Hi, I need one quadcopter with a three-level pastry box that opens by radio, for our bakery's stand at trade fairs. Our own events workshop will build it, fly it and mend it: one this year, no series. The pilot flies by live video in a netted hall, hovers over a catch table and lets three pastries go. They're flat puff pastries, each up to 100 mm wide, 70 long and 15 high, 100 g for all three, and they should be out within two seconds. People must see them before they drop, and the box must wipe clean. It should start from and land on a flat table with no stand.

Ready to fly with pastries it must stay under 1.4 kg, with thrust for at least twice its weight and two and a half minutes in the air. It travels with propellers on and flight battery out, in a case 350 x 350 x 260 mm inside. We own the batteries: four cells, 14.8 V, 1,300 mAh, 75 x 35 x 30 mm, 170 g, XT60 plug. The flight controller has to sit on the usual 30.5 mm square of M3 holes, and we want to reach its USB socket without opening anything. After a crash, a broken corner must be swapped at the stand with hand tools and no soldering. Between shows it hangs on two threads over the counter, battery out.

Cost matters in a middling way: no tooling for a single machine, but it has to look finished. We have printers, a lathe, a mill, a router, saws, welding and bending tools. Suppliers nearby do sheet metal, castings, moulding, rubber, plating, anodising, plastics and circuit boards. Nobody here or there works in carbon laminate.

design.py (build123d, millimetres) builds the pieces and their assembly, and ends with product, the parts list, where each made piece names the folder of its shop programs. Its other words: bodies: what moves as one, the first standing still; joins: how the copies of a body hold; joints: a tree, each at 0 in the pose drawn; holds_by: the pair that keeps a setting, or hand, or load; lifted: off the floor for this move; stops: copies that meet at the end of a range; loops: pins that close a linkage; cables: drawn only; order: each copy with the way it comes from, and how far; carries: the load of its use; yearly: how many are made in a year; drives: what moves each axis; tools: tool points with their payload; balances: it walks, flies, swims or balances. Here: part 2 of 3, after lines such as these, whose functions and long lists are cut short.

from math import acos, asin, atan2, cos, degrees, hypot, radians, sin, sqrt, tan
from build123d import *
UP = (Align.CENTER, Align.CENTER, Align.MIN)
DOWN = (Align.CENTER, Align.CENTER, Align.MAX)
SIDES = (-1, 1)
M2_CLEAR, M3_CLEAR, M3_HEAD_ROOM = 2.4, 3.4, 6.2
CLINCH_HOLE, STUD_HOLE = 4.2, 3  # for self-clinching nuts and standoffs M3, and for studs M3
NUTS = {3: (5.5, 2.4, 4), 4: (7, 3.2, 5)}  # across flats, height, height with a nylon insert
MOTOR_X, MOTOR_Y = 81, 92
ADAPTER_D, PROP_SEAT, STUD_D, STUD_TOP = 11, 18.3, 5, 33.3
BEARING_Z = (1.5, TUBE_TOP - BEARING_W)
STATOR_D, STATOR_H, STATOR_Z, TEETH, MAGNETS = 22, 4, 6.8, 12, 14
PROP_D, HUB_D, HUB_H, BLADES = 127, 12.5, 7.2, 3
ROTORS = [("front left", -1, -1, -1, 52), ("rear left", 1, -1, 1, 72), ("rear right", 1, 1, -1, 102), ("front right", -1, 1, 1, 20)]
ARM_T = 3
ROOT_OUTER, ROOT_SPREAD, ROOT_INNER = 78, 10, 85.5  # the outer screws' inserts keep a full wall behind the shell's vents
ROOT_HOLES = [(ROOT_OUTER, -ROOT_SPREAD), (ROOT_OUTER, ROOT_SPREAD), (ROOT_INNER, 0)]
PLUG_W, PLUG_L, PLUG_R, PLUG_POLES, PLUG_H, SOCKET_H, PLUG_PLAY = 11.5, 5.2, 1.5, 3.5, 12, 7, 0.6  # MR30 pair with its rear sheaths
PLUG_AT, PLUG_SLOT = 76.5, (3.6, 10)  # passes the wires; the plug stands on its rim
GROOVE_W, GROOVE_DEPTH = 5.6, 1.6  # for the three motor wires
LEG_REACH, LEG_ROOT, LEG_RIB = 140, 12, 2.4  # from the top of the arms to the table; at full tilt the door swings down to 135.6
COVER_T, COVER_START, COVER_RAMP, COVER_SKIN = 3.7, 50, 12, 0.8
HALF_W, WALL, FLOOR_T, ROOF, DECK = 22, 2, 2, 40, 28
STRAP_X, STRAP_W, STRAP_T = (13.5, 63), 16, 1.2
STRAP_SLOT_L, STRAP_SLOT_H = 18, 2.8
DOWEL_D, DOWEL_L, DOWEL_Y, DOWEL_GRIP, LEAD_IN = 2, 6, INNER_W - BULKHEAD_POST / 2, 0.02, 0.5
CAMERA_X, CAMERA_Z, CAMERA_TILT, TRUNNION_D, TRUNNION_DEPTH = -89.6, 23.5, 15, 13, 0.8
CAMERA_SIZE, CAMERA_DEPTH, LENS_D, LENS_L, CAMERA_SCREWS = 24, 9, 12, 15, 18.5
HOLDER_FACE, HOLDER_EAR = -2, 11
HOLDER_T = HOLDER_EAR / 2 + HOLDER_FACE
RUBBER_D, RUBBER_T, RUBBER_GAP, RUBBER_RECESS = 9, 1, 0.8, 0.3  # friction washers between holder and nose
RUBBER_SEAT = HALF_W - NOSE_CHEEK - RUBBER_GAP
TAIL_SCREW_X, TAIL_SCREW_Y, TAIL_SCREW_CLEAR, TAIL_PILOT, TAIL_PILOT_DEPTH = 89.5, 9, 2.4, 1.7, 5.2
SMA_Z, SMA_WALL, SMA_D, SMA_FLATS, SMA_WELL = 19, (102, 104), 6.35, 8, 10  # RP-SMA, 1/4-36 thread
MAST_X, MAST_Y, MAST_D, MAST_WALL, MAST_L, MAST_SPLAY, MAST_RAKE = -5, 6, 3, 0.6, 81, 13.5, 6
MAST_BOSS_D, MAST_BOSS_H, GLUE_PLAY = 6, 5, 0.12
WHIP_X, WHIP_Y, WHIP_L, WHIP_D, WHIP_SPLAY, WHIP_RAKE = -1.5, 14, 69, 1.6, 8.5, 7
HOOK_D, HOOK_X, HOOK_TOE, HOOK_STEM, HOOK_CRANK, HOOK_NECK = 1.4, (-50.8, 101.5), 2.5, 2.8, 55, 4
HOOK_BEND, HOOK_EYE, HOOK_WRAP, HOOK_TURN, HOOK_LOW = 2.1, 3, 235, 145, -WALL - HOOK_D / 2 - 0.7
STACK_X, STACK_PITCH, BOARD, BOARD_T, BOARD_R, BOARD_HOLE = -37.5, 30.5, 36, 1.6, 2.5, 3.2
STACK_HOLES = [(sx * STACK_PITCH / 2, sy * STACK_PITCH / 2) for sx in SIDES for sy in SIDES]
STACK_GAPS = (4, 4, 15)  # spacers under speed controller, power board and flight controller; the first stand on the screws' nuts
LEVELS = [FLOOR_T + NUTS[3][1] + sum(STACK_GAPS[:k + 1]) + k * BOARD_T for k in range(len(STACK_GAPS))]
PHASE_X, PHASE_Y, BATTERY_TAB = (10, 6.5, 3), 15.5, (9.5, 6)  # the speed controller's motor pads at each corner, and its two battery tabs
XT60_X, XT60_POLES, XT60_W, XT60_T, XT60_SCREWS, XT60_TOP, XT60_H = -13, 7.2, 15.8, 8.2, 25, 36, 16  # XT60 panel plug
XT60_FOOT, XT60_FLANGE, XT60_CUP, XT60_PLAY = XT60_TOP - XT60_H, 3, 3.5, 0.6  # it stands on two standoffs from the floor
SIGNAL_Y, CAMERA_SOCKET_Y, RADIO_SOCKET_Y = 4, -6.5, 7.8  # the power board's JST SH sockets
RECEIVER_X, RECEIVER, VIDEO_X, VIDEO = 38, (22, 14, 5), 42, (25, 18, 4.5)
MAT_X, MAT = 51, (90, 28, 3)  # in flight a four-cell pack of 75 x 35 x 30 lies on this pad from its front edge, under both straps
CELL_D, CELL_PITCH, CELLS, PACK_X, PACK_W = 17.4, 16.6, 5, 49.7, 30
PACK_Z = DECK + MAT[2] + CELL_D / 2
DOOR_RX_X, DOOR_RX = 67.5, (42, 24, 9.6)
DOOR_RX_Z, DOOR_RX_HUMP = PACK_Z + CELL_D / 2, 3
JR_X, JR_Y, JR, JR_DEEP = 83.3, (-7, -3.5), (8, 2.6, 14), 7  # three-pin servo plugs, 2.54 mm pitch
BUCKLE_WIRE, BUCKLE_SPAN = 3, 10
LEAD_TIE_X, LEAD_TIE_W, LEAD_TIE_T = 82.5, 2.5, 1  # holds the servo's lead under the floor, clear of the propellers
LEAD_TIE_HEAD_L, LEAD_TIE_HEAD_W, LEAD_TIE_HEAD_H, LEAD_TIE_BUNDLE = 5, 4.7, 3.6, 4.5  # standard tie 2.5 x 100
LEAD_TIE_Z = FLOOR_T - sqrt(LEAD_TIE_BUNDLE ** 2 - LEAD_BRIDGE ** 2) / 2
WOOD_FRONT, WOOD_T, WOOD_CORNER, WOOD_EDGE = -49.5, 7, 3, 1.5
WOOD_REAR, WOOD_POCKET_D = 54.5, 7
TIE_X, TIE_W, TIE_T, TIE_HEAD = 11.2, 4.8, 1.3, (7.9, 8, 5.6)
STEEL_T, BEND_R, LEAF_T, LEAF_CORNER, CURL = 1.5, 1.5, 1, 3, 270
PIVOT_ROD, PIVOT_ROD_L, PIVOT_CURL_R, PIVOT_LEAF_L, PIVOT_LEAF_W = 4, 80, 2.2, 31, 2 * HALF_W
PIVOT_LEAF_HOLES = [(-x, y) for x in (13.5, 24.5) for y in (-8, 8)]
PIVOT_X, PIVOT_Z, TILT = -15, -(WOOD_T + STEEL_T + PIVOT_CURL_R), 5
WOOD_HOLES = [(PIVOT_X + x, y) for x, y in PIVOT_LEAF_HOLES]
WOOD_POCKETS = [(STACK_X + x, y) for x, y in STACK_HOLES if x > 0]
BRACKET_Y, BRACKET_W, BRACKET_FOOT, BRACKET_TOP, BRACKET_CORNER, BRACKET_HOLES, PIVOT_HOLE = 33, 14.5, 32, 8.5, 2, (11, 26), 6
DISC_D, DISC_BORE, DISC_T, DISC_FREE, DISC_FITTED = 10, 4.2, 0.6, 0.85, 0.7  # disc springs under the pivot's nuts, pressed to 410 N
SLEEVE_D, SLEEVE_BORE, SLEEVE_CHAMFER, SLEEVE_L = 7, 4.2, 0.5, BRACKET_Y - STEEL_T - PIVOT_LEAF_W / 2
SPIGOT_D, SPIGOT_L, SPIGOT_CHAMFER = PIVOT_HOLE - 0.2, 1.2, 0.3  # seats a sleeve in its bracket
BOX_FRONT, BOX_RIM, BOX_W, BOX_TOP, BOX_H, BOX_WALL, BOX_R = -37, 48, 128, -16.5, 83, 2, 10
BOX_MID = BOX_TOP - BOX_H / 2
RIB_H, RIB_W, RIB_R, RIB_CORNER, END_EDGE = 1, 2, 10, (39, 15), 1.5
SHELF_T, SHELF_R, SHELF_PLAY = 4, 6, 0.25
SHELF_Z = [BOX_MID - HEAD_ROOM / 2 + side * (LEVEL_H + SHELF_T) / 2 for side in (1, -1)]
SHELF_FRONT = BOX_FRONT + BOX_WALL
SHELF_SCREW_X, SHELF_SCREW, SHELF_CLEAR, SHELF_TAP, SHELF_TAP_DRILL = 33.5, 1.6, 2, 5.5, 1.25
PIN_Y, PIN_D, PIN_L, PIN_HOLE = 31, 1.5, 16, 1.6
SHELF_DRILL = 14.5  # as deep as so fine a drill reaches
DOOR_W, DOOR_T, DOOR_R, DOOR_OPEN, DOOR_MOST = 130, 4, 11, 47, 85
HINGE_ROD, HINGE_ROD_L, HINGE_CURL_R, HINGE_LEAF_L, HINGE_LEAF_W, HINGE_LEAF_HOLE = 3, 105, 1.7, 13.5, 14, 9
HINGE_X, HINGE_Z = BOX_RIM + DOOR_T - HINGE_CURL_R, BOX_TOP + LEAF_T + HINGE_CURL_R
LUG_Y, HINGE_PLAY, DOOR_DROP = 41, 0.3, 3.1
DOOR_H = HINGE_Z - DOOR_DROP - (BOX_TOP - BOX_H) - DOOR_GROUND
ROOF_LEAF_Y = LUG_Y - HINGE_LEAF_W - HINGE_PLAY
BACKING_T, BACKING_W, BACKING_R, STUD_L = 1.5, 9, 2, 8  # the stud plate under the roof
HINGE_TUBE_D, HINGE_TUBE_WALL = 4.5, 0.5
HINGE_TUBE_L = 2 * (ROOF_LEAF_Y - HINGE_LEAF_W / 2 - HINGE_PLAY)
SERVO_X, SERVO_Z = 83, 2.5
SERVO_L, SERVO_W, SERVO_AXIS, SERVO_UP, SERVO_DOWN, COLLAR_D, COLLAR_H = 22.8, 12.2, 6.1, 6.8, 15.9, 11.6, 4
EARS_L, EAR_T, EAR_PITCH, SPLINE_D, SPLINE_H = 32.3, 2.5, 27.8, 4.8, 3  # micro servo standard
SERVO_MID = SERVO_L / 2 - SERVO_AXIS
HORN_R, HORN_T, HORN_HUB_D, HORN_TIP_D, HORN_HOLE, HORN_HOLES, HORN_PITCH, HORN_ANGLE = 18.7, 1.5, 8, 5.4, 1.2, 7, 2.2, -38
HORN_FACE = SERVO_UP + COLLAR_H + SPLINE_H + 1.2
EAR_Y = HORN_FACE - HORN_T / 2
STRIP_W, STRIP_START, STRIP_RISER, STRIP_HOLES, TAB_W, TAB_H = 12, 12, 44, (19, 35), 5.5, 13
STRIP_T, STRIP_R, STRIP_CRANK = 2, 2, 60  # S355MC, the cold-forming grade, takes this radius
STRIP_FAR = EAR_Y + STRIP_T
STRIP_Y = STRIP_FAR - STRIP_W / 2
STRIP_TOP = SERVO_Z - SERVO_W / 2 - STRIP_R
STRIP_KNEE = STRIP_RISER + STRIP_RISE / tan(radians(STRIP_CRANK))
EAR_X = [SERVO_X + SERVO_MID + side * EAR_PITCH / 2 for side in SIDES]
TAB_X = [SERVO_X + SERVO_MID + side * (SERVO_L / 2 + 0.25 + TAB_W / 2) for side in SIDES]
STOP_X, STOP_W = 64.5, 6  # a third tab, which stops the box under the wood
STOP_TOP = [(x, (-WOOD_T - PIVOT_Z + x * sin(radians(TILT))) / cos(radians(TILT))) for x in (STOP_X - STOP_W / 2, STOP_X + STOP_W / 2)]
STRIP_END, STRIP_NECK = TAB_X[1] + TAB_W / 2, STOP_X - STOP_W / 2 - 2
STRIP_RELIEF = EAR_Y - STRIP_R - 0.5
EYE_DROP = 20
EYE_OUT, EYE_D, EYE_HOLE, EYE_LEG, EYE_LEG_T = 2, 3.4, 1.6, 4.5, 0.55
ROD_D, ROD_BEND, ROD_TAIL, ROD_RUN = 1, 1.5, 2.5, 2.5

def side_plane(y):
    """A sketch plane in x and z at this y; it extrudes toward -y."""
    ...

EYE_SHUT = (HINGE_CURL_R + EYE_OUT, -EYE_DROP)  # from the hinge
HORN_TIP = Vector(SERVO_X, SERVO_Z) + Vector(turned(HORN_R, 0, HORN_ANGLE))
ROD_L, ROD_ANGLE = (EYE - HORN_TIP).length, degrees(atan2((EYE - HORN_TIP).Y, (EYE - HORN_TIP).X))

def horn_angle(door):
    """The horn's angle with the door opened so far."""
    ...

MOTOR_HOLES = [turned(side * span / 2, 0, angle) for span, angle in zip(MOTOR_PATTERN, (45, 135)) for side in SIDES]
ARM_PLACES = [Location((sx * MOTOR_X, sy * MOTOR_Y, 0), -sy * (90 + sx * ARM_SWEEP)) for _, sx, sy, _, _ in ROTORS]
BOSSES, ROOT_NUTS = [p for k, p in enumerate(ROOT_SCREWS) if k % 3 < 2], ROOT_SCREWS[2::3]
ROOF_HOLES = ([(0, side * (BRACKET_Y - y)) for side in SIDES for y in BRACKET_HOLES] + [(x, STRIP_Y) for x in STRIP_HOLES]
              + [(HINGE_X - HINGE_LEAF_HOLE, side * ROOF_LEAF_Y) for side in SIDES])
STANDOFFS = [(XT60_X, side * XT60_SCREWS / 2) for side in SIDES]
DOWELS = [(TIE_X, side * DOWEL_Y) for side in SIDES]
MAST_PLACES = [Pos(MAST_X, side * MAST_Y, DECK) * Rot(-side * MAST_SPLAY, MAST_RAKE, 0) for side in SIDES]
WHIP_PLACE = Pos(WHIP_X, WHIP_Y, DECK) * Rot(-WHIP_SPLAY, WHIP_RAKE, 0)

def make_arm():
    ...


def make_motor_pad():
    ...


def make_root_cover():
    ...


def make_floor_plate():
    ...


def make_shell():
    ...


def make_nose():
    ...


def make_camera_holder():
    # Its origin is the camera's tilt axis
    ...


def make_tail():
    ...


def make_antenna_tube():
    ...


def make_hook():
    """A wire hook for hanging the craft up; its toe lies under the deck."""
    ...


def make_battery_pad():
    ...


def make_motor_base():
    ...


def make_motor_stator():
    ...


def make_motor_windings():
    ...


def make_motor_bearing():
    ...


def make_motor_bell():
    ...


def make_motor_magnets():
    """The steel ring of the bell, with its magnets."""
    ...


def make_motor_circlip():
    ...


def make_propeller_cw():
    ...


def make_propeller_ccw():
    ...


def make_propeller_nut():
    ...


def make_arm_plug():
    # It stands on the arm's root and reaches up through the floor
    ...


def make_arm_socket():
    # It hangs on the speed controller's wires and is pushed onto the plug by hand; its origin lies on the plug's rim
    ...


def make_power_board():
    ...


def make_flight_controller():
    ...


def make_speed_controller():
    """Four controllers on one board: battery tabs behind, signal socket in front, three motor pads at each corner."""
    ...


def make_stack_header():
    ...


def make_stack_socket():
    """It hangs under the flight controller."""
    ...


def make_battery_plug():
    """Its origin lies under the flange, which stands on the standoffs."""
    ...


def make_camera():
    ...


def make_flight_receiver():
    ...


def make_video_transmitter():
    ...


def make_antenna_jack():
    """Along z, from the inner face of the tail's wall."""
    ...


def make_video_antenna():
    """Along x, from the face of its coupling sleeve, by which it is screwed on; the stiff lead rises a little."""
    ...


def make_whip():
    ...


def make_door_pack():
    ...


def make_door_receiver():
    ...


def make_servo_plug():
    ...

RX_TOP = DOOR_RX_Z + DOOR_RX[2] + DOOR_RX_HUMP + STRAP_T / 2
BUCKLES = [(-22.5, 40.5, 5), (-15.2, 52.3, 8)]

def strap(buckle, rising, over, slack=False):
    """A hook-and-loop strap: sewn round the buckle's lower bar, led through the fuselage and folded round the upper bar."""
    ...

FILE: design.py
def make_front_strap():
    arch = [(24.5, 36), (25, 44), (23, 50.5), (18.5, 55.5), (12, 58.5), (4, 59.7), (-4, 59), (-12, 56.5)]
    return strap(BUCKLES[0], [(-24, 33)], arch, slack=True)


def make_rear_strap():
    flank, shoulder = PACK_W / 2 + STRAP_T / 2, DOOR_RX[1] / 2 - 1.5 + STRAP_T / 2
    return strap(BUCKLES[1], [(-flank, DOOR_RX_Z - 1), (-19, 38.5)], [(flank, DOOR_RX_Z - 1), (flank - 3, RX_TOP - 3.4), (shoulder, RX_TOP), (-4, RX_TOP)])


def buckle_ring():
    """Its lower bar lies along x through the origin."""
    with BuildPart() as buckle:
        with BuildSketch(Plane.XZ, mode=Mode.PRIVATE) as ring:
            RectangleRounded(STRAP_W + 5.5, BUCKLE_SPAN, 3.4, align=(Align.CENTER, Align.MIN))
        with BuildSketch(Plane.YZ):
            Circle(BUCKLE_WIRE / 2)
        sweep(path=ring.sketch.wire())
    return buckle.part


def make_cable_tie():
    """Drawn tight through the wall slots, over the bulkhead and round the adapter plate."""
    top = DECK - WALL - STRAP_SLOT_H
    with BuildPart() as tie:
        with BuildSketch(Plane.YZ):
            with Locations((0, (top - WOOD_T) / 2)):
                RectangleRounded(2 * (HALF_W + TIE_T), top + WOOD_T + 2 * TIE_T, TIE_T)
                Rectangle(2 * HALF_W, top + WOOD_T, mode=Mode.SUBTRACT)
        extrude(amount=TIE_W / 2, both=True)
        with Locations((0, HALF_W + TIE_HEAD[2] / 2, -WOOD_T / 2)):
            Box(TIE_HEAD[0], TIE_HEAD[2], TIE_HEAD[1])
    return tie.part


def make_lead_tie():
    """Drawn tight round the floor's bridge and the servo's lead; its head lies between the rear arms' roots."""
    r = LEAD_TIE_BUNDLE / 2
    with BuildPart() as tie:
        with Locations((-r - LEAD_TIE_T / 2, 0, -r - LEAD_TIE_HEAD_H / 2)):
            Box(LEAD_TIE_HEAD_L, LEAD_TIE_HEAD_W, LEAD_TIE_HEAD_H)
            fillet(tie.edges().filter_by(Axis.Z), LEAD_TIE_HEAD_L / 5)
            fillet(tie.faces().sort_by(Axis.Z)[0].edges(), LEAD_TIE_T / 3)
            Box(LEAD_TIE_T * 2, LEAD_TIE_W + 0.6, LEAD_TIE_HEAD_H, mode=Mode.SUBTRACT)  # the slot for the tail
            Box(LEAD_TIE_T, LEAD_TIE_W, LEAD_TIE_HEAD_H)  # the tail, cut flush
        with BuildSketch(Plane.XZ):  # the strap leaves the head sideways and comes back down into it
            Circle(r + LEAD_TIE_T)
            with Locations((-(r + LEAD_TIE_T) / 2, -(r + LEAD_TIE_T) / 2)):
                Rectangle(r + LEAD_TIE_T, r + LEAD_TIE_T)
            Circle(r, mode=Mode.SUBTRACT)
            with Locations((-r / 2, -r / 2)):
                Rectangle(r, r, mode=Mode.SUBTRACT)
        extrude(amount=LEAD_TIE_W / 2, both=True)
    return tie.part


# ---------------------------------------------------------------- pivot and box

def wood_outline():
    with BuildSketch() as outline:
        with Locations(((WOOD_FRONT + WOOD_REAR) / 2, 0)):
            RectangleRounded(WOOD_REAR - WOOD_FRONT, 2 * HALF_W, WOOD_CORNER)
    return outline.sketch


def make_adapter_plate():
    with BuildPart() as plate:
        extrude(wood_outline(), amount=-WOOD_T)
        fillet(plate.edges().group_by(Axis.Z)[0], WOOD_EDGE)
        with Locations(*WOOD_HOLES):  # the leaf's screws pass through to the floor plate
            Hole(M3_CLEAR / 2)
        with Locations(*WOOD_POCKETS):  # round the stack's screw heads, which locate it
            Hole(WOOD_POCKET_D / 2)
    return plate.part


def curled_leaf(thickness, radius, length, width, corner, holes):
    """The knuckle lies along y through the origin; the leaf runs from under it toward -x."""
    with BuildPart() as leaf:
        with BuildSketch(Plane.XY.offset(-radius)) as flat:
            Rectangle(length, width, align=(Align.MAX, Align.CENTER))
            fillet(flat.vertices().group_by(Axis.X)[0], corner)
            with Locations(*holes):
                Circle(M3_CLEAR / 2, mode=Mode.SUBTRACT)
        extrude(amount=-thickness)
        with BuildSketch(Plane.YZ):
            with Locations((0, -radius - thickness / 2)):
                Rectangle(width, thickness)
        revolve(axis=Axis((0, 0, 0), (0, -1, 0)), revolution_arc=CURL)
    return leaf.part


def make_pivot_leaf():
    return curled_leaf(STEEL_T, PIVOT_CURL_R, PIVOT_LEAF_L, PIVOT_LEAF_W, LEAF_CORNER, PIVOT_LEAF_HOLES)


def make_hinge_leaf():
    return curled_leaf(LEAF_T, HINGE_CURL_R, HINGE_LEAF_L, HINGE_LEAF_W, LEAF_CORNER, [(-HINGE_LEAF_HOLE, 0)])


def make_bracket():
    """Its origin is the pivot hole on the outer face; the foot runs toward +y."""
    with BuildPart() as bracket:
        with BuildSketch(Plane.YZ) as section:
            Polygon((0, BOX_TOP), (BRACKET_FOOT, BOX_TOP), (BRACKET_FOOT, BOX_TOP + STEEL_T), (STEEL_T, BOX_TOP + STEEL_T),
                    (STEEL_T, BRACKET_TOP - BRACKET_W / 2), (0, BRACKET_TOP - BRACKET_W / 2), align=None)
            fillet(section.vertices().sort_by_distance((STEEL_T, BOX_TOP + STEEL_T, 0))[0], BEND_R)
            fillet(section.vertices().sort_by_distance((0, BOX_TOP, 0))[0], BEND_R + STEEL_T)
        extrude(amount=BRACKET_W / 2, both=True)
        fillet(bracket.edges().filter_by(Axis.Z).group_by(Axis.Y)[-1], BRACKET_CORNER)
        with BuildSketch(side_plane(STEEL_T)):
            with Locations((0, BRACKET_TOP - BRACKET_W / 2)):
                Circle(BRACKET_W / 2)
        extrude(amount=STEEL_T)
        with Locations(Rot(90, 0, 0)):
            Hole(PIVOT_HOLE / 2)
        with Locations(*[(0, y) for y in BRACKET_HOLES]):
            Hole(M3_CLEAR / 2)
    return bracket.part


def make_pivot_sleeve():
    """Its end at z = 0 rubs on the knuckle; the chamfer there leads the knuckle in."""
    with BuildPart() as sleeve:
        Cylinder(SLEEVE_D / 2, SLEEVE_L, align=UP)
        Cylinder(SPIGOT_D / 2, SLEEVE_L + SPIGOT_L, align=UP)
        chamfer(sleeve.edges().group_by(Axis.Z)[0], SLEEVE_CHAMFER)
        chamfer(sleeve.edges().group_by(Axis.Z)[-1], SPIGOT_CHAMFER)
        Hole(SLEEVE_BORE / 2)
    return sleeve.part


def make_disc_spring():
    """As fitted: the outer edge on z = 0, the inner edge under the nut."""
    with BuildPart() as disc:
        with BuildSketch(Plane.XZ):
            Polygon((DISC_D / 2, 0), (DISC_D / 2, DISC_T), (DISC_BORE / 2, DISC_FITTED), (DISC_BORE / 2, DISC_FITTED - DISC_T), align=None)
        revolve(axis=Axis.Z)
    return disc.part


def backing_outline():
    """Bars under the brackets, the strip and the hinge."""
    hinge = HINGE_X - HINGE_LEAF_HOLE
    with BuildSketch() as outline:
        SlotCenterPoint((0, 0), (0, BRACKET_Y - BRACKET_HOLES[0]), BACKING_W)
        SlotCenterPoint((hinge, 0), (hinge, ROOF_LEAF_Y), BACKING_W)
        with Locations((hinge / 2, STRIP_Y)):
            Rectangle(hinge, BACKING_W)
        fillet([v for v in outline.vertices() if 0 < v.X < hinge and abs(v.Y - STRIP_Y) < BACKING_W], BACKING_R)
    return outline.sketch


def make_stud_plate():
    # It backs the roof; its studs' heads lie flush, so that no pastry catches and all nuts are driven from above
    with BuildPart() as plate:
        extrude(backing_outline(), amount=BACKING_T)
        with Locations(*ROOF_HOLES):
            Hole(STUD_HOLE / 2)
    return plate.part


def make_box_sleeve():
    with BuildPart() as sleeve:
        with BuildSketch(Plane.YZ.offset(SHELF_FRONT)):
            with Locations((0, BOX_MID)):
                RectangleRounded(BOX_W, BOX_H, BOX_R)
                RectangleRounded(BOX_W - 2 * BOX_WALL, BOX_H - 2 * BOX_WALL, BOX_R - BOX_WALL, mode=Mode.SUBTRACT)
        extrude(amount=BOX_RIM - SHELF_FRONT)
        with Locations(*[(x, y, BOX_TOP) for x, y in ROOF_HOLES]):
            Hole(M3_CLEAR / 2, BOX_WALL)
        with Locations(*[Location((SHELF_SCREW_X, 0, z), (90, 0, 0)) for z in SHELF_Z]):
            Hole(SHELF_CLEAR / 2)
    return sleeve.part


def end_ribs():
    with BuildSketch() as ribs:
        for sx in SIDES:
            for sy in SIDES:
                start = {(1, 1): 0, (-1, 1): 90, (-1, -1): 180, (1, -1): 270}[sx, sy]
                with BuildLine(mode=Mode.PRIVATE):
                    arc = CenterArc((sx * RIB_CORNER[0], sy * RIB_CORNER[1]), RIB_R, start, 90)
                SlotArc(arc, RIB_W)
    return ribs.sketch


END_HOLES = [(side * PIN_Y, z - BOX_MID) for side in SIDES for z in SHELF_Z]


def make_box_end():
    """It lies flat, with its outer face on z = 0 and its four corner ribs above; it is cemented onto the sleeve's edge."""
    with BuildPart() as end:
        with BuildSketch():
            RectangleRounded(BOX_W, BOX_H, BOX_R)
        extrude(amount=-BOX_WALL)
        fillet(end.edges().group_by(Axis.Z)[-1], END_EDGE)
        with Locations(*END_HOLES):
            Hole(PIN_HOLE / 2)
        extrude(end_ribs(), amount=RIB_H)
    return end.part


SHELF_HALF = BOX_W / 2 - BOX_WALL - SHELF_PLAY
# mouth and direction of each hole in a shelf's edge
SHELF_HOLES = [((SHELF_SCREW_X, side * SHELF_HALF, 0), (0, -side, 0)) for side in SIDES]
PIN_HOLES = [((SHELF_FRONT, side * PIN_Y, 0), (1, 0, 0)) for side in SIDES]


def shelf_outline():
    with BuildSketch() as outline:
        with Locations((SHELF_FRONT, 0)):
            Rectangle(BOX_RIM - SHELF_FRONT - 0.5, 2 * SHELF_HALF, align=(Align.MIN, Align.CENTER))
        fillet(outline.vertices().group_by(Axis.X)[0], SHELF_R)
    return outline.sketch


def make_shelf():
    with BuildPart() as shelf:
        extrude(shelf_outline(), amount=SHELF_T / 2, both=True)
        with Locations(*[Plane(mouth, z_dir=way) for mouth, way in SHELF_HOLES]):
            Cylinder(SHELF_SCREW / 2, SHELF_TAP, align=UP, mode=Mode.SUBTRACT)
            Cylinder(SHELF_TAP_DRILL / 2, SHELF_DRILL, align=UP, mode=Mode.SUBTRACT)
        with Locations(*[Plane(mouth, z_dir=way) for mouth, way in PIN_HOLES]):
            Cylinder(PIN_HOLE / 2, SHELF_DRILL, align=UP, mode=Mode.SUBTRACT)
    return shelf.part


def make_shelf_pin():
    with BuildPart() as pin:
        Cylinder(PIN_D / 2, PIN_L, align=UP)
    return pin.part


def door_outline():
    with BuildSketch() as outline:
        with Locations((0, -DOOR_DROP)):
            RectangleRounded(DOOR_W, DOOR_H, DOOR_R, align=(Align.CENTER, Align.MAX))
        with Locations(*[(side * LUG_Y, -HINGE_LEAF_HOLE) for side in SIDES]):
            Circle(M3_CLEAR / 2, mode=Mode.SUBTRACT)
    return outline.sketch


def make_door():
    """It hangs shut, with the origin on the hinge's axis."""
    with BuildPart() as door:
        extrude(Plane.YZ.offset(HINGE_CURL_R) * door_outline(), amount=-DOOR_T)
        with Locations(Location((0, 0, -EYE_DROP), (0, 90, 0))):
            Hole(EYE_HOLE / 2)
    return door.part


def make_hinge_tube():
    with BuildPart() as tube:
        with BuildSketch():
            Circle(HINGE_TUBE_D / 2)
            Circle(HINGE_TUBE_D / 2 - HINGE_TUBE_WALL, mode=Mode.SUBTRACT)
        extrude(amount=HINGE_TUBE_L / 2, both=True)
    return tube.part


def make_servo_strip():
    """A cranked strip that lifts the servo over the hinge; two tabs take its ears, and a third is the pivot's stop."""
    foot, under, mitre = BOX_TOP + STRIP_T, STRIP_TOP - STRIP_T, STRIP_T * tan(radians(STRIP_CRANK / 2))
    outside = STRIP_R + STRIP_T
    with BuildPart() as strip:
        with BuildSketch(side_plane(STRIP_FAR)) as crank:
            Polygon((STRIP_START, BOX_TOP), (STRIP_RISER, BOX_TOP), (STRIP_KNEE, under), (STRIP_END, under), (STRIP_END, STRIP_TOP),
                    (STRIP_KNEE - mitre, STRIP_TOP), (STRIP_RISER - mitre, foot), (STRIP_START, foot), align=None)
            for x, z, r in ((STRIP_RISER - mitre, foot, STRIP_R), (STRIP_KNEE, under, STRIP_R), (STRIP_RISER, BOX_TOP, outside), (STRIP_KNEE - mitre, STRIP_TOP, outside)):
                fillet(crank.vertices().sort_by_distance((x, z, 0))[0], r)
        extrude(amount=STRIP_W)
        with Locations((STRIP_NECK, STRIP_RELIEF, STRIP_TOP)):
            Box(STRIP_END, STRIP_W, STRIP_T, align=(Align.MIN, Align.MIN, Align.MAX), mode=Mode.SUBTRACT)
        for x, width, top in [(x, TAB_W, STRIP_TOP + TAB_H) for x in TAB_X] + [(STOP_X, STOP_W, STOP_TOP[1][1])]:
            with BuildSketch(Plane.YZ.offset(x)) as tab:
                Polygon((STRIP_RELIEF, under), (STRIP_FAR, under), (STRIP_FAR, top), (EAR_Y, top), (EAR_Y, STRIP_TOP), (STRIP_RELIEF, STRIP_TOP), align=None)
                fillet(tab.vertices().sort_by_distance((EAR_Y, STRIP_TOP, 0))[0], STRIP_R)
                fillet(tab.vertices().sort_by_distance((STRIP_FAR, under, 0))[0], outside)
            extrude(amount=width / 2, both=True)
        with BuildSketch(side_plane(STRIP_FAR)):  # the stop's end lies flat against the wood
            Polygon(*STOP_TOP, (STOP_TOP[0][0], STOP_TOP[1][1]), align=None)
        extrude(amount=STRIP_T, mode=Mode.SUBTRACT)
        with Locations(*[(x, STRIP_Y) for x in STRIP_HOLES]):
            Hole(M3_CLEAR / 2)
        with Locations(*[Location((x, EAR_Y, SERVO_Z), (90, 0, 0)) for x in EAR_X]):  # tapped M2
            Hole(1)
    return strip.part


def make_pushrod():
    """From the horn's hole at the origin along +x; a Z bend there, and a hook in the door's eye."""
    with BuildPart() as rod:
        with BuildLine() as path:
            FilletPolyline((-ROD_BEND - ROD_TAIL, ROD_RUN), (0, ROD_RUN), (0, -ROD_RUN), (ROD_L, -ROD_RUN), (ROD_L, ROD_RUN),
                           (ROD_L - ROD_BEND - ROD_TAIL, ROD_RUN), radius=ROD_BEND)
        with BuildSketch(Plane.YZ.offset(-ROD_BEND - ROD_TAIL)):
            with Locations((ROD_RUN, 0)):
                Circle(ROD_D / 2)
        sweep(path=path.wire())
    return rod.part


def make_door_eye():
    """A split pin with the origin in its eye; its legs are spread inside the door and tapped flat, so that no pastry catches."""
    inside, t = -EYE_OUT - DOOR_T, EYE_LEG_T
    with BuildPart() as eye:
        with BuildSketch(Plane.XZ):
            Circle(EYE_D / 2)
            Polygon((0, -t), (0, t), (inside, t), (inside, EYE_LEG), (inside - t, EYE_LEG - 2 * t), (inside - t, 2 * t - EYE_LEG),
                    (inside, -EYE_LEG), (inside, -t), align=None)
            with Locations((-EYE_OUT, 0)):
                Rectangle(1, 2.2, align=(Align.MIN, Align.CENTER))
            Circle(HORN_HOLE / 2, mode=Mode.SUBTRACT)
        extrude(amount=t, both=True)
    return eye.part


def make_servo_case():
    """The ears' underside lies on z = 0, and the output's axis is z."""
    with BuildPart() as case:
        with Locations((SERVO_MID, 0, -SERVO_DOWN)):
            Box(SERVO_L, SERVO_W, SERVO_UP + SERVO_DOWN, align=UP)
        fillet(case.edges().filter_by(Axis.Z), 0.6)
        with BuildSketch(Plane.XY.offset(3.6), Plane.XY.offset(-10.2)):  # seams between lid, middle and floor
            with Locations((SERVO_MID, 0)):
                Rectangle(SERVO_L + 1, SERVO_W + 1)
                Rectangle(SERVO_L - 0.5, SERVO_W - 0.5, mode=Mode.SUBTRACT)
        extrude(amount=0.25, mode=Mode.SUBTRACT)
        with BuildSketch():
            with Locations((SERVO_MID, 0)):
                RectangleRounded(EARS_L, SERVO_W, 1)
                with GridLocations(EAR_PITCH, 0, 2, 1):
                    Circle(1.1, mode=Mode.SUBTRACT)
        extrude(amount=EAR_T)
        with BuildSketch(Plane.XY.offset(SERVO_UP)):
            Circle(COLLAR_D / 2)
            with Locations((6.6, 0)):
                Circle(2.8)
        extrude(amount=COLLAR_H)
        with Locations((0, 0, SERVO_UP + COLLAR_H)):
            Hole(SPLINE_D / 2 + 0.05, COLLAR_H)
    return case.part


def make_servo_output():
    with BuildPart() as output:
        with Locations((0, 0, SERVO_UP + 0.1)):
            Cylinder(SPLINE_D / 2, COLLAR_H + SPLINE_H - 0.1, align=UP)
        with Locations((0, 0, SERVO_UP + COLLAR_H + SPLINE_H)):
            with PolarLocations(SPLINE_D / 2, 21):
                Box(0.5, 0.3, SPLINE_H - 0.5, align=DOWN, mode=Mode.SUBTRACT)
            Hole(1, 4.5)
    return output.part


def make_servo_horn():
    slope = (HORN_HUB_D - HORN_TIP_D) / 2 / HORN_R
    flank = lambda x, d, side: (x + d / 2 * slope, side * d / 2 * sqrt(1 - slope ** 2))
    with BuildPart() as horn:
        with BuildSketch(Plane.XY.offset(HORN_FACE)):
            with BuildLine():
                Line(flank(0, HORN_HUB_D, -1), flank(HORN_R, HORN_TIP_D, -1))
                ThreePointArc(flank(HORN_R, HORN_TIP_D, -1), (HORN_R + HORN_TIP_D / 2, 0), flank(HORN_R, HORN_TIP_D, 1))
                Line(flank(HORN_R, HORN_TIP_D, 1), flank(0, HORN_HUB_D, 1))
                ThreePointArc(flank(0, HORN_HUB_D, 1), (-HORN_HUB_D / 2, 0), flank(0, HORN_HUB_D, -1))
            make_face()
            with Locations(*[(HORN_R - k * HORN_PITCH, 0) for k in range(HORN_HOLES)]):
                Circle(HORN_HOLE / 2, mode=Mode.SUBTRACT)
        extrude(amount=-HORN_T)
        with Locations((0, 0, SERVO_UP + COLLAR_H + 0.5)):
            Cylinder(SPLINE_D / 2 + 1.1, SPLINE_H, align=UP)
            Cylinder(SPLINE_D / 2, SPLINE_H - 0.5, align=UP, mode=Mode.SUBTRACT)
        Hole(1.1, HORN_FACE)
    return horn.part


# ---------------------------------------------------------------- standard parts

BUTTON_HEADS = {3: (5.7, 1.65, 2)}  # head, its height, key
PAN_HEADS = {1.6: (3.2, 1.3), 2: (4, 1.6), 2.2: (4.2, 1.8)}


def button_screw(d, length):
    head, height, key = BUTTON_HEADS[d]
    with BuildPart() as screw:
        with BuildSketch(Plane.XZ):
            with BuildLine():
                Polyline((key * 0.7, height), (0, height), (0, -length), (d / 2 - 0.35, -length), (d / 2, 0.35 - length), (d / 2, 0), (head / 2, 0), (head / 2, 0.25))
                RadiusArc((key * 0.7, height), (head / 2, 0.25), head / 2)
            make_face()
        revolve(axis=Axis.Z)
        with BuildSketch(Plane.XY.offset(height)):
            RegularPolygon(key / 2, 6, major_radius=False)
        extrude(amount=-1, mode=Mode.SUBTRACT)
    return screw.part


def pan_screw(d, length):
    head, height = PAN_HEADS[d]
    with BuildPart() as screw:
        Cylinder(head / 2, height, align=UP)
        fillet(screw.edges().group_by(Axis.Z)[-1], height * 0.55)
        Cylinder(d / 2, length, align=DOWN)
        with Locations((0, 0, height)), PolarLocations(0, 2, angular_range=180):
            Box(d, d / 4, height / 2, align=DOWN, mode=Mode.SUBTRACT)
    return screw.part


def cap_screw(length):
    with BuildPart() as screw:
        Cylinder(2.75, 3, align=UP)
        chamfer(screw.edges().group_by(Axis.Z)[-1], 0.3)
        Cylinder(1.5, length, align=DOWN)
        with BuildSketch(Plane.XY.offset(3)):
            RegularPolygon(1.25, 6, major_radius=False)
        extrude(amount=-1.5, mode=Mode.SUBTRACT)
    return screw.part


def nut(d, lock=False):
    flats, height, locked = NUTS[d]
    with BuildPart() as part:
        with BuildSketch():
            RegularPolygon(flats / 2, 6, major_radius=False)
        extrude(amount=height)
        if lock:
            Cylinder(flats / 2 - 0.2, locked, align=UP)
            fillet(part.edges().group_by(Axis.Z)[-1], 0.5)
        Hole(d / 2)
    return part.part


def clinch_nut():
    with BuildPart() as part:
        Cylinder(3.15, 1.5, align=UP)
        Cylinder(CLINCH_HOLE / 2, 0.9, align=DOWN)
        Hole(1.5)
    return part.part


def pin(d, length, lead):
    """Dowels, and studs, whose heads lie within the sheet."""
    with BuildPart() as part:
        Cylinder(d / 2, length, align=UP)
        chamfer(part.edges().group_by(Axis.Z)[-1], lead)
    return part.part


def ring(bore, outside, height, align=UP):
    """Washers, spacers and inserts."""
    with BuildPart() as part:
        Cylinder(outside / 2, height, align=align)
        Hole(bore / 2)
    return part.part


def threaded_rod(d, length):
    with BuildPart() as rod:
        Cylinder(d / 2, length, align=DOWN)
        chamfer(rod.edges().filter_by(GeomType.CIRCLE), d / 8)
    return rod.part


# ---------------------------------------------------------------- places

LIFT = LEG_REACH  # the legs are the lowest points, at any tilt and with the door open or shut
CRAFT = Pos(0, 0, LIFT)
ARMS = [CRAFT * place for place in ARM_PLACES]
PROPS = [CRAFT * Location((sx * MOTOR_X, sy * MOTOR_Y, PROP_SEAT), angle) for _, sx, sy, _, angle in ROTORS]
STACK = CRAFT * Pos(STACK_X, 0, 0)
CAMERA = CRAFT * Pos(CAMERA_X, 0, CAMERA_Z) * Rot(0, CAMERA_TILT, 0)
PIVOT = CRAFT * Pos(PIVOT_X, 0, PIVOT_Z)
BOX = PIVOT * Rot(0, TILT, 0)
DOOR = BOX * Pos(HINGE_X, 0, HINGE_Z) * Rot(0, -DOOR_OPEN, 0)
SERVO = BOX * Pos(SERVO_X, EAR_Y, SERVO_Z) * Rot(90, 0, 0)
HORN = SERVO * Rot(0, 0, HORN_ANGLE)
ROD = BOX * Pos(HORN_TIP.X, 0, HORN_TIP.Y) * Rot(0, -ROD_ANGLE, 0)
FLIP = Rot(180, 0, 0)


def outward(side, y, x=0, z=0):
    """At this distance from the middle, with z pointing to that side."""
    return Pos(x, side * y, z) * Rot(-90 * side, 0, 0)


if __name__ == "__main__":
    arm, motor_pad, root_cover, arm_plug, arm_socket = make_arm(), make_motor_pad(), make_root_cover(), make_arm_plug(), make_arm_socket()
    base, stator, windings, bearing = make_motor_base(), make_motor_stator(), make_motor_windings(), make_motor_bearing()
    bell, magnets, circlip, prop_nut = make_motor_bell(), make_motor_magnets(), make_motor_circlip(), make_propeller_nut()
    prop_cw, prop_ccw, disc_spring = make_propeller_cw(), make_propeller_ccw(), make_disc_spring()
    antenna_tube, hook, servo_plug = make_antenna_tube(), make_hook(), make_servo_plug()
    bracket, pivot_sleeve, shelf, shelf_pin, hinge_leaf = make_bracket(), make_pivot_sleeve(), make_shelf(), make_shelf_pin(), make_hinge_leaf()
    m3x6, m3x8, m3x10, m3x35 = (button_screw(3, length) for length in (6, 8, 10, 35))
    m16x6, m2x4, m2x5, m2x8, tapping = (pan_screw(*size) for size in ((1.6, 6), (2, 4), (2, 5), (2, 8), (2.2, 6.5)))

    cap, clinch, standoff, stud, dowel = cap_screw(12), clinch_nut(), ring(3, CLINCH_HOLE, XT60_FOOT), pin(3, STUD_L, 0.35), pin(DOWEL_D, DOWEL_L, 0.2)
    m3_nut, m3_lock, m4_lock, insert = nut(3), nut(3, True), nut(4, True), ring(3, 4, 4, DOWN)
    m3_nylon, m3_large, m3_rubber = ring(3.2, 7, 0.5), ring(3.2, 9, 0.8), ring(3.2, RUBBER_D, RUBBER_T)
    short_spacer, long_spacer = (ring(3.2, 6, gap) for gap in STACK_GAPS[1:])
    roof_grip = [STEEL_T] * 4 + [STRIP_T] * 2 + [LEAF_T] * 2
    door_face = [DOOR * Pos(0, side * LUG_Y, -HINGE_LEAF_HOLE) for side in SIDES]
    assembly = Compound(children=[
        CRAFT * make_floor_plate(),  # Floor plate-1
        CRAFT * make_shell(),  # Shell-1
        CRAFT * make_nose(),  # Nose-1
        CRAFT * make_tail(),  # Tail-1
        *[at * arm for at in ARMS],  # Arm
        *[at * Pos(0, 0, -ARM_T) * motor_pad for at in ARMS],  # Motor pad
        *[at * Pos(0, 0, -ARM_T) * root_cover for at in ARMS],  # Root cover
        *[at * Pos(PLUG_AT, 0) * arm_plug for at in ARMS],  # Arm plug
        *[at * Pos(PLUG_AT, 0, PLUG_H) * arm_socket for at in ARMS],  # Arm socket
        *[at * Pos(x, y, -ARM_T) * FLIP * m3x10 for at in ARMS for x, y in ROOT_HOLES[:2]],  # Arm screw
        *[at * Pos(ROOT_INNER, 0, -ARM_T) * FLIP * m3x8 for at in ARMS],  # Root screw
        *[at * Pos(ROOT_INNER, 0, FLOOR_T) * clinch for at in ARMS],  # Root nut
        *[CRAFT * Pos(x, y) * dowel for x, y in DOWELS],  # Shell dowel
        *[CRAFT * Pos(p.X, p.Y, FLOOR_T) * FLIP * insert for p in BOSSES],  # Shell insert
        *[at * base for at in ARMS],  # Motor base
        *[at * stator for at in ARMS],  # Motor stator
        *[at * windings for at in ARMS],  # Motor windings
        *[at * Pos(0, 0, z) * bearing for at in ARMS for z in BEARING_Z],  # Motor bearing
        *[at * bell for at in ARMS],  # Motor bell
        *[at * magnets for at in ARMS],  # Motor magnet ring
        *[at * circlip for at in ARMS],  # Motor circlip
        *[at * Pos(x, y, -ARM_T) * FLIP * m3x6 for at in ARMS for x, y in MOTOR_HOLES],  # Motor screw
        *[at * prop_cw for at in PROPS[::2]],  # Propeller CW
        *[at * prop_ccw for at in PROPS[1::2]],  # Propeller CCW
        *[at * Pos(0, 0, HUB_H) * prop_nut for at in PROPS],  # Propeller nut
        STACK * Pos(0, 0, LEVELS[0]) * make_speed_controller(),  # Speed controller-1
        STACK * Pos(0, 0, LEVELS[1]) * make_power_board(),  # Power board-1
        STACK * Pos(0, 0, LEVELS[2]) * make_flight_controller(),  # Flight controller-1
        STACK * Pos(0, 0, LEVELS[1] + BOARD_T) * make_stack_header(),  # Stack header-1
        STACK * Pos(0, 0, LEVELS[2]) * make_stack_socket(),  # Stack socket-1
        *[STACK * Pos(x, y, z - STACK_GAPS[0]) * short_spacer for z in LEVELS[:2] for x, y in STACK_HOLES],  # Short spacer
        *[STACK * Pos(x, y, LEVELS[1] + BOARD_T) * long_spacer for x, y in STACK_HOLES],  # Long spacer
        *[STACK * Pos(x, y) * FLIP * m3x35 for x, y in STACK_HOLES],  # Stack screw
        *[STACK * Pos(x, y, z) * m3_nut for z in (FLOOR_T, LEVELS[2] + BOARD_T) for x, y in STACK_HOLES],  # Stack nut
        *[CRAFT * Pos(x, y) * standoff for x, y in STANDOFFS],  # Plug standoff
        CRAFT * Pos(XT60_X, 0, XT60_FOOT) * make_battery_plug(),  # Battery plug-1
        *[CRAFT * Pos(x, y, XT60_FOOT + XT60_FLANGE) * m3x8 for x, y in STANDOFFS],  # Plug screw
        CRAFT * Pos(RECEIVER_X, 0, DECK - WALL) * FLIP * make_flight_receiver(),  # Flight receiver-1
        CRAFT * Pos(VIDEO_X, 0, FLOOR_T) * make_video_transmitter(),  # Video transmitter-1
        CAMERA * make_camera_holder(),  # Camera holder-1
        CAMERA * make_camera(),  # Camera-1
        *[CAMERA * outward(side, RUBBER_SEAT) * insert for side in SIDES],  # Holder insert
        *[CAMERA * Pos(HOLDER_FACE - HOLDER_T, side * CAMERA_SCREWS / 2) * Rot(0, -90, 0) * m2x8 for side in SIDES],  # Camera screw
        *[CAMERA * outward(side, HALF_W - TRUNNION_DEPTH) * m3_large for side in SIDES],  # Trunnion washer
        *[CAMERA * outward(side, RUBBER_SEAT) * m3_rubber for side in SIDES],  # Friction washer
        *[CAMERA * outward(side, HALF_W) * m3x8 for side in SIDES],  # Trunnion screw
        *[CRAFT * Pos(TAIL_SCREW_X, side * TAIL_SCREW_Y) * FLIP * tapping for side in SIDES],  # Tail screw
        CRAFT * Pos(SMA_WALL[0], 0, SMA_Z) * Rot(0, 90, 0) * make_antenna_jack(),  # Antenna jack-1
        CRAFT * Pos(SMA_WALL[1], 0, SMA_Z) * make_video_antenna(),  # Video antenna-1
        *[CRAFT * at * antenna_tube for at in MAST_PLACES],  # Antenna tube
        CRAFT * WHIP_PLACE * make_whip(),  # Whip aerial-1
        CRAFT * Pos(HOOK_X[0], 0, ROOF) * Rot(0, 0, HOOK_TURN) * hook,  # Hook-1
        CRAFT * Pos(HOOK_X[1], 0, DECK) * hook,  # Hook-2
        CRAFT * Pos(MAT_X, 0, DECK) * make_battery_pad(),  # Battery pad-1
        CRAFT * Pos(PACK_X, 0, PACK_Z) * make_door_pack(),  # Door pack-1
        CRAFT * Pos(DOOR_RX_X, 0, DOOR_RX_Z) * make_door_receiver(),  # Door receiver-1
        *[CRAFT * Pos(JR_X, y, DOOR_RX_Z + DOOR_RX[2] + DOOR_RX_HUMP - JR_DEEP) * servo_plug for y in JR_Y],  # Receiver plug
        CRAFT * Pos(STRAP_X[0], 0) * make_front_strap(),  # Front strap-1
        CRAFT * Pos(STRAP_X[1], 0) * make_rear_strap(),  # Rear strap-1
        CRAFT * make_adapter_plate(),  # Adapter plate-1
        CRAFT * Pos(TIE_X, 0) * make_cable_tie(),  # Cable tie-1
        CRAFT * Pos(LEAD_TIE_X, 0, LEAD_TIE_Z) * make_lead_tie(),  # Lead tie-1
        PIVOT * FLIP * make_pivot_leaf(),  # Pivot leaf-1
        *[CRAFT * Pos(x, y, -WOOD_T - STEEL_T) * FLIP * cap for x, y in WOOD_HOLES],  # Leaf screw
        *[CRAFT * Pos(x, y, FLOOR_T) * clinch for x, y in WOOD_HOLES],  # Leaf nut
        BOX * outward(1, PIVOT_ROD_L / 2) * threaded_rod(PIVOT_ROD, PIVOT_ROD_L),  # Pivot rod-1
        *[BOX * outward(side, BRACKET_Y) * disc_spring for side in SIDES],  # Disc spring
        *[BOX * outward(side, PIVOT_LEAF_W / 2) * pivot_sleeve for side in SIDES],  # Pivot sleeve
        *[BOX * outward(side, BRACKET_Y + DISC_FITTED) * m4_lock for side in SIDES],  # Pivot nut
        *[BOX * Rot(0, 0, turn) * Pos(0, -BRACKET_Y) * bracket for turn in (0, 180)],  # Bracket
        BOX * make_box_sleeve(),  # Box sleeve-1
        BOX * Plane((BOX_FRONT, 0, BOX_MID), (0, -1, 0), (-1, 0, 0)).location * make_box_end(),  # Box end-1
        *[BOX * Pos(0, 0, z) * shelf for z in SHELF_Z],  # Shelf
        *[BOX * outward(side, BOX_W / 2, SHELF_SCREW_X, z) * m16x6 for z in SHELF_Z for side in SIDES],  # Side screw
        *[BOX * Pos(BOX_FRONT, side * PIN_Y, z) * Rot(0, 90, 0) * shelf_pin for z in SHELF_Z for side in SIDES],  # Shelf pin
        BOX * Pos(0, 0, BOX_TOP - BOX_WALL - BACKING_T) * make_stud_plate(),  # Stud plate-1
        *[BOX * Pos(x, y, BOX_TOP - BOX_WALL - BACKING_T) * stud for x, y in ROOF_HOLES],  # Roof stud
        *[BOX * Pos(x, y, BOX_TOP + grip) * m3_nut for (x, y), grip in zip(ROOF_HOLES, roof_grip)],  # Roof nut
        *[BOX * Pos(HINGE_X, side * ROOF_LEAF_Y, HINGE_Z) * hinge_leaf for side in SIDES],  # Hinge leaf
        *[DOOR * Pos(0, side * LUG_Y) * Rot(0, -90, 0) * hinge_leaf for side in SIDES],  # Hinge leaf
        DOOR * Rot(90, 0, 0) * make_hinge_tube(),  # Hinge tube-1
        DOOR * outward(1, HINGE_ROD_L / 2) * threaded_rod(HINGE_ROD, HINGE_ROD_L),  # Hinge rod-1
        *[DOOR * outward(side, LUG_Y + HINGE_LEAF_W / 2) * m3_lock for side in SIDES],  # Hinge nut
        DOOR * make_door(),  # Door-1
        *[at * Pos(HINGE_CURL_R - DOOR_T - 0.5, 0) * Rot(0, -90, 0) * m3x8 for at in door_face],  # Door screw
        *[at * Pos(HINGE_CURL_R - DOOR_T, 0) * Rot(0, -90, 0) * m3_nylon for at in door_face],  # Door washer
        *[at * Pos(HINGE_CURL_R + LEAF_T, 0) * Rot(0, 90, 0) * m3_nut for at in door_face],  # Door nut
        DOOR * Pos(EYE_SHUT[0], 0, EYE_SHUT[1]) * make_door_eye(),  # Door eye-1
        BOX * make_servo_strip(),  # Servo strip-1
        SERVO * make_servo_case(),  # Servo case-1
        *[BOX * outward(-1, EAR_T - EAR_Y, x, SERVO_Z) * m2x5 for x in EAR_X],  # Servo screw
        HORN * make_servo_output(),  # Servo output-1
        HORN * make_servo_horn(),  # Servo horn-1
        HORN * Pos(0, 0, HORN_FACE) * m2x4,  # Horn screw-1
        ROD * make_pushrod(),  # Pushrod-1
    ])


# ---------------------------------------------------------------- the product

def point(place, x=0, y=0, z=0):
    return [round(v, 3) for v in (place * Pos(x, y, z)).position]


def way(place, x, y, z):
    return [round(v, 4) for v in ((place * Pos(x, y, z)).position - place.position).normalized()]


def copies(name, *numbers):
    """copies("Nut", 4) gives the first four; copies("Nut", 5, 8) the fifth to the eighth."""
    first, last = numbers if len(numbers) == 2 else (1, numbers[0])
    return [f"{name}-{k}" for k in range(first, last + 1)]


def made(folder, material, finish, **more):
    return {"folder": folder, "material": material, "finish": finish, **more}


def unit(name, material, finish, grams, **more):
    return {"bought": name, "material": material, "finish": finish, "grams": grams, **more}


def thread(d, pitch, start, end, male=False):
    return {"male": male, "d": d, "pitch": pitch, "from": list(start), "to": list(end)}


def cable(d, colour, *stations):
    """Each station: body, place, point, direction."""
    return {"d": d, "finish": f"{colour} plastic", "through": [[body, point(place, *at), way(place, *to)] for body, place, at, to in stations]}


def run(d, colour, place, *stations):
    return cable(d, colour, *[("frame", place, at, to) for at, to in stations])


def lead(d, colours, *stations):
    """A flat lead with JST SH plugs, its wires side by side from -y to +y; red is pin 1."""
    return [cable(d, colour, *[(body, place, (x, y + (k - (len(colours) - 1) / 2) * SH_PITCH, z), to) for body, place, (x, y, z), to in stations])
            for k, colour in enumerate(colours)]


def on_craft(*stations):
    return [("frame", CRAFT, at, to) for at, to in stations]


AFT, FORE, RISE, FALL = (1, 0, 0), (-1, 0, 0), (0, 0, 1), (0, 0, -1)
PHASE_D, THIN_D, SH_PITCH = 1.5, 0.8, 1
PHASE_R = 3 * PHASE_D + 0.1  # of its bends
GROOVE_Z = GROOVE_DEPTH - ARM_T - PHASE_D / 2 - 0.05
ESC_TOP, SOCKET_Z = LEVELS[0] + BOARD_T, LEVELS[1] + BOARD_T + 1.5
STACK_FRONT, STACK_REAR = STACK_X - BOARD / 2, STACK_X + BOARD / 2


def motor_wires():
    wires, high, top, low = [], ESC_TOP + 1 + PHASE_D / 2, PLUG_H + SOCKET_H, -0.4 - PHASE_R
    for arm, (_, sx, sy, _, _) in zip(ARM_PLACES, ROTORS):
        for k, pad in zip((-1, 0, 1), PHASE_X):
            wires.append(run(PHASE_D, "black", CRAFT * arm, ((9.2, 1.7 * k, STATOR_Z - 2), FALL), ((9.2, 1.7 * k, 2.4), FALL), ((14.4, 1.7 * k, GROOVE_Z), AFT),
                             ((COVER_START + COVER_RAMP - 1, 1.7 * k, GROOVE_Z), AFT), ((PLUG_AT - PHASE_R, PLUG_POLES * k, low), AFT),
                             ((PLUG_AT, PLUG_POLES * k, low + PHASE_R), RISE), ((PLUG_AT, PLUG_POLES * k, 0), RISE)))
            cup, lane = (arm * Pos(PLUG_AT, PLUG_POLES * k * sx * sy)).position, 7.8 - 1.6 * k
            lead_out = STACK_X + sx * (pad + PHASE_Y - lane)
            wires.append(run(PHASE_D, "black", CRAFT, ((STACK_X + sx * pad, sy * PHASE_Y, high), (0, -sy, 0)), ((lead_out, sy * lane, high), (sx, 0, 0)),
                             ((cup.X - sx * (top - high), sy * lane, high), (sx, 0, 0)), ((cup.X, cup.Y - 2 * sy * PHASE_R, top), RISE),
                             ((cup.X, cup.Y - sy * PHASE_R, top + PHASE_R), (0, sy, 0)), ((cup.X, cup.Y, top), FALL)))
    return wires


def flight_wires():
    wires = [run(3, colour, CRAFT, ((XT60_X, side * XT60_POLES / 2, XT60_FOOT - XT60_CUP), FALL), ((XT60_X, side * XT60_POLES / 2, ESC_TOP), FALL))
             for side, colour in zip(SIDES, ("red", "black"))]  # the XT60's chamfered end is minus
    middle = SH_PITCH / 2  # of pins 1 to 7; the eighth is free
    wires += lead(THIN_D, ("yellow", *["white"] * 4, "black", "red"), *on_craft(
        ((STACK_FRONT + 1, middle, ESC_TOP + 1.5), FORE), ((STACK_FRONT - 5, SIGNAL_Y / 2 + middle, (ESC_TOP + 1.5 + SOCKET_Z) / 2), (0, 0.4, 1)),
        ((STACK_FRONT, SIGNAL_Y + middle, SOCKET_Z), AFT)))
    wires += lead(THIN_D, ("yellow", "black", "red"), ("camera", CAMERA, (HOLDER_FACE + CAMERA_DEPTH - 1, 0, -4), AFT),
                  *on_craft(((-77, 0, 25), RISE), ((-68, 0, 35.5), AFT), ((-60, 0, 31), FALL), ((-66, 0, 27), FORE), ((-72, -1, 22.5), FALL),  # slack to plug it outside the shell
                            ((-66, -3, SOCKET_Z - 0.5), AFT), ((STACK_FRONT, CAMERA_SOCKET_Y, SOCKET_Z), AFT)))
    wires += lead(THIN_D, ("red", "black", "yellow", "white"), *on_craft(
        ((STACK_REAR, -RADIO_SOCKET_Y, SOCKET_Z), AFT), ((-8, -RADIO_SOCKET_Y, SOCKET_Z - 0.5), (1, 0, -0.2)), ((TIE_X, -3, 12), (1, 0.1, -0.6)),
        ((VIDEO_X - VIDEO[0] / 2, -3, FLOOR_T + 2), AFT)))
    wires += lead(THIN_D, ("red", "black", "white"), *on_craft(
        ((STACK_REAR, RADIO_SOCKET_Y, SOCKET_Z), AFT), ((-8, RADIO_SOCKET_Y, SOCKET_Z - 0.5), (1, 0, -0.2)), ((TIE_X, RADIO_SOCKET_Y, 15.5), AFT),
        ((55, 2, 15.5), AFT), ((62, 0, 20), RISE), ((RECEIVER_X + RECEIVER[0] / 2, 0, DECK - WALL - 2), FORE)))  # slack to plug it with the shell lifted
    wires.append(run(1.8, "grey", CRAFT, ((VIDEO_X + VIDEO[0] / 2, 0, FLOOR_T + 2), AFT), ((76, 0, 12), (1, 0, 1)), ((SMA_WALL[0] - 6, 0, SMA_Z), AFT)))
    for side, mast in zip(SIDES, MAST_PLACES):
        wires.append(cable(1.1, "grey", *on_craft(((RECEIVER_X - RECEIVER[0] / 2, side * 4, DECK - WALL - 2.5), FORE), ((TIE_X + 3, side * 4, 17.8), FORE),
                                                  ((MAST_X + 5, side * 4, 17.8), FORE)),
                           ("frame", CRAFT * mast, (0, 0, -5), RISE), ("frame", CRAFT * mast, (0, 0, MAST_L - 3), RISE)))
    return wires


def door_wires():
    plug = DOOR_RX_Z + DOOR_RX[2] + DOOR_RX_HUMP - JR_DEEP + JR[2]
    rear = PACK_X + 2 * CELL_PITCH + CELL_D / 2
    wires = [run(1.5, colour, CRAFT, ((rear, 9 + k, PACK_Z - 1), AFT), ((107, 9 + k, 40), (1, 0, 0.2)), ((117 + k, 8, 50), RISE), ((107.5 + k, 4, 66 + k), (-1, 0, 1.2)),
                 ((97, 1, 73 + k), FORE), ((JR_X - 1.7 * k, JR_Y[1], plug), (-0.3, 0, -1))) for k, colour in ((0, "red"), (1.5, "black"))]  # plus on the middle pin
    wires.append(run(3.8, "black", CRAFT, ((rear, 9.75, PACK_Z - 1), AFT), ((110, 9.75, 40.6), (1, 0, 0.3))))  # shrink sleeve over the pack's lead
    for k, colour in ((-1, "orange"), (0, "red"), (1, "brown")):
        s = 1.1 * k
        tied = [((LEAD_TIE_X + s / 2, side * LEAD_TIE_W / 2, -0.55 if k else -1.5), (0, 1, 0)) for side in SIDES]
        wires.append(cable(1.1, colour, *on_craft(
            ((JR_X - 2.3 * k, JR_Y[0], plug), RISE), ((90.5 - s, -11, plug + 2.5 - s), (1, -0.4, -0.8)), ((97.5 - s, -15, 51), (0.35, -0.1, -1)),
            ((111.5 - s, -16, 28), (0.15, 0, -1)), ((109.5 - s, -17, 15), FALL), ((112.5 - s, -17, 5), FALL), ((106, -16 + s, -1.5), (-1, 0.2, -0.4)),
            ((102 + s, -8, -4.5), (0, 1, -0.3)), ((97, -1.5 + s, -7.5), (-1, 0.1, -0.2)), ((87, -7.5 + s, -5), (-1, -0.1, 0.6)), *tied,
            ((88 + s, 10, -4.5), (0.5, 1, -0.2)), ((91 + s, 24, -5.5), (0, 1, -0.1))),
            ("box", BOX, (98, 37, SERVO_Z + 2 + s), (-1, 0.2, -0.3)), ("box", BOX, (76, 36, SERVO_Z + s), (-1, -0.1, 0)),
            ("box", BOX, (71, 31, SERVO_Z + s), (0, -1, 0)), ("box", BOX, (SERVO_X - SERVO_AXIS, EAR_Y + SERVO_DOWN - 4, SERVO_Z + s), AFT)))
    wires.append(run(1, "brown", CRAFT, ((DOOR_RX_X - DOOR_RX[0] / 2, -4, DOOR_RX_Z + 3), FORE), ((41, -2, 54.5), (-1, 0.3, 0)), ((33, 12, 50), (0, 1, -0.3)),
                     ((37, 18.5, 44), (1, 0.2, -0.8)), ((42, 19, 37), FALL), ((36, 19, 31.5), FORE),  # slack for the flight pack's height, behind the door pack
                     ((14, 19, 35), (-1, 0, 0.3)), ((WHIP_X + 1.5, WHIP_Y + 1, DECK + MAST_BOSS_H + 2), (-1, -0.3, -0.5))))
    return wires


MOTOR = "brushless outrunner motor 2204, 2300 KV, shaft M5, 16.8 V 16 A"
HOBBY_SERVO = "hobby servo micro 13 g, metal gears, 6 V, 0.18 N m"
STRAP = "hook-and-loop battery strap 16 x 300 with buckle"
ARM_CONNECTOR = "three-pole motor connector MR30, 30 A"
CHARCOAL, BLACK, ZINC = "#202123 plastic", "#141414 plastic", "zinc steel"
ROTOR_NAMES = [f"rotor {name}" for name, *_ in ROTORS]
PROP_COPIES = ["Propeller CW-1", "Propeller CCW-1", "Propeller CW-2", "Propeller CCW-2"]
MOTOR_PARTS = [[f"Motor base-{k}", f"Motor stator-{k}", f"Motor windings-{k}", *copies("Motor bearing", 2 * k - 1, 2 * k),
                f"Motor bell-{k}", f"Motor magnet ring-{k}", f"Motor circlip-{k}"] for k in (1, 2, 3, 4)]
BOX_UP, BOX_DOWN, BOX_AFT, BOX_FORE = (way(BOX, *to) for to in (RISE, FALL, AFT, FORE))
NEAR, FAR = [0, -1, 0], [0, 1, 0]
LOCKED = [("Arm screw", "Shell insert", 8), ("Root screw", "Root nut", 4), ("Stack screw", "Stack nut", 4), ("Trunnion screw", "Holder insert", 2),
          ("Plug screw", "Plug standoff", 2), ("Leaf screw", "Leaf nut", 4), ("Roof stud", "Roof nut", 8), ("Door screw", "Door nut", 2)]
WOOD_NOSE = (PIVOT_X - WOOD_FRONT - WOOD_EDGE, WOOD_EDGE - WOOD_T - PIVOT_Z)  # the centre of its rounded front edge, which the tilted roof meets
TILT_MOST = degrees(atan2(WOOD_NOSE[1], WOOD_NOSE[0]) + asin((-BOX_TOP - WOOD_EDGE) / hypot(*WOOD_NOSE)))
PIVOT_RANGE, CAMERA_RANGE = (0, int(10 * (TILT_MOST - TILT)) / 10), (-27.5, 12.5)
SHUT, WIDE = (int(10 * (horn_angle(door) - HORN_ANGLE)) / 10 for door in (0, DOOR_MOST))


def put(names, source=None, travel=15, **more):
    step = {"put": [names] if isinstance(names, str) else names, **more}
    return {**step, "from": list(source), "travel": travel} if source else step


def both_sides(name, travel=15, first=1):
    return [put(f"{name}-{first}", NEAR, travel), put(f"{name}-{first + 1}", FAR, travel)]


def arm_steps(k):
    return [{"group": f"arm {k}", "steps": [
                put(f"Arm-{k}"), put(MOTOR_PARTS[k - 1], RISE, 10), put(copies("Motor screw", 4 * k - 3, 4 * k), FALL),
                put(f"Arm plug-{k}", RISE), put([f"Motor pad-{k}", f"Root cover-{k}"], FALL)]},
            put(f"@arm {k}", FALL, 45), put(f"Root screw-{k}", FALL)]


def stack_steps():
    """The first nuts fix the screws to the floor; the speed controller comes with its leads and sockets soldered on."""
    return [put(copies("Stack screw", 4), FALL, 40), put(copies("Stack nut", 4), RISE, 40), put(copies("Short spacer", 4), RISE, 40),
            put("Speed controller-1", RISE, 35), put(copies("Arm socket", 4), RISE), put(copies("Short spacer", 5, 8), RISE, 30),
            {"group": "power", "steps": [put("Power board-1"), put("Stack header-1", RISE)]},
            put("@power", RISE, 25), put(copies("Long spacer", 4), RISE, 25),
            {"group": "controller", "steps": [put("Flight controller-1"), put("Stack socket-1", FALL)]},
            put("@controller", RISE), put(copies("Stack nut", 5, 8), RISE)]


product = {
    "name": "Quadcopter with pastry drop box",
    "yearly": 1,
    "pieces": {
        "Floor plate": made("floor_plate", "aluminium 6061-T6", "black anodised"),
        "Shell": made("shell", "PETG", CHARCOAL),
        "Nose": made("nose", "PETG", BLACK),
        "Tail": made("tail", "resin", "#c9c8d2 plastic"),
        "Arm": made("arm", "aluminium 7075-T6", "black anodised"),
        "Motor pad": made("motor_pad", "PETG", BLACK),
        "Root cover": made("root_cover", "PETG", BLACK),
        "Camera holder": made("camera_holder", "PETG", BLACK),
        "Antenna tube": made("antenna_tube", "PVC", BLACK),
        "Hook": made("hook", "stainless spring steel 301", "stainless steel"),
        "Battery pad": made("battery_pad", "foam", "black foam"),
        "Power board": made("power_board", "FR4", "#16181a plastic"),
        "Flight controller": made("flight_controller", "FR4", "#16181a plastic"),
        "Adapter plate": made("adapter_plate", "pine", "pine"),
        "Pivot leaf": made("pivot_leaf", "steel DC01", ZINC),
        "Pivot sleeve": made("pivot_sleeve", "brass C360", "brass"),
        "Bracket": made("bracket", "steel DC01", ZINC),
        "Box sleeve": made("box_sleeve", "acrylic", "clear"),
        "Stud plate": made("stud_plate", "aluminium 5052-H32", "aluminium"),
        "Box end": made("box_end", "acrylic", "clear"),
        "Shelf": made("shelf", "acrylic", "clear", threads=[thread(SHELF_SCREW, 0.35, at, Vector(at) + Vector(to) * SHELF_TAP) for at, to in SHELF_HOLES]),
        "Shelf pin": made("shelf_pin", "acrylic", "clear"),
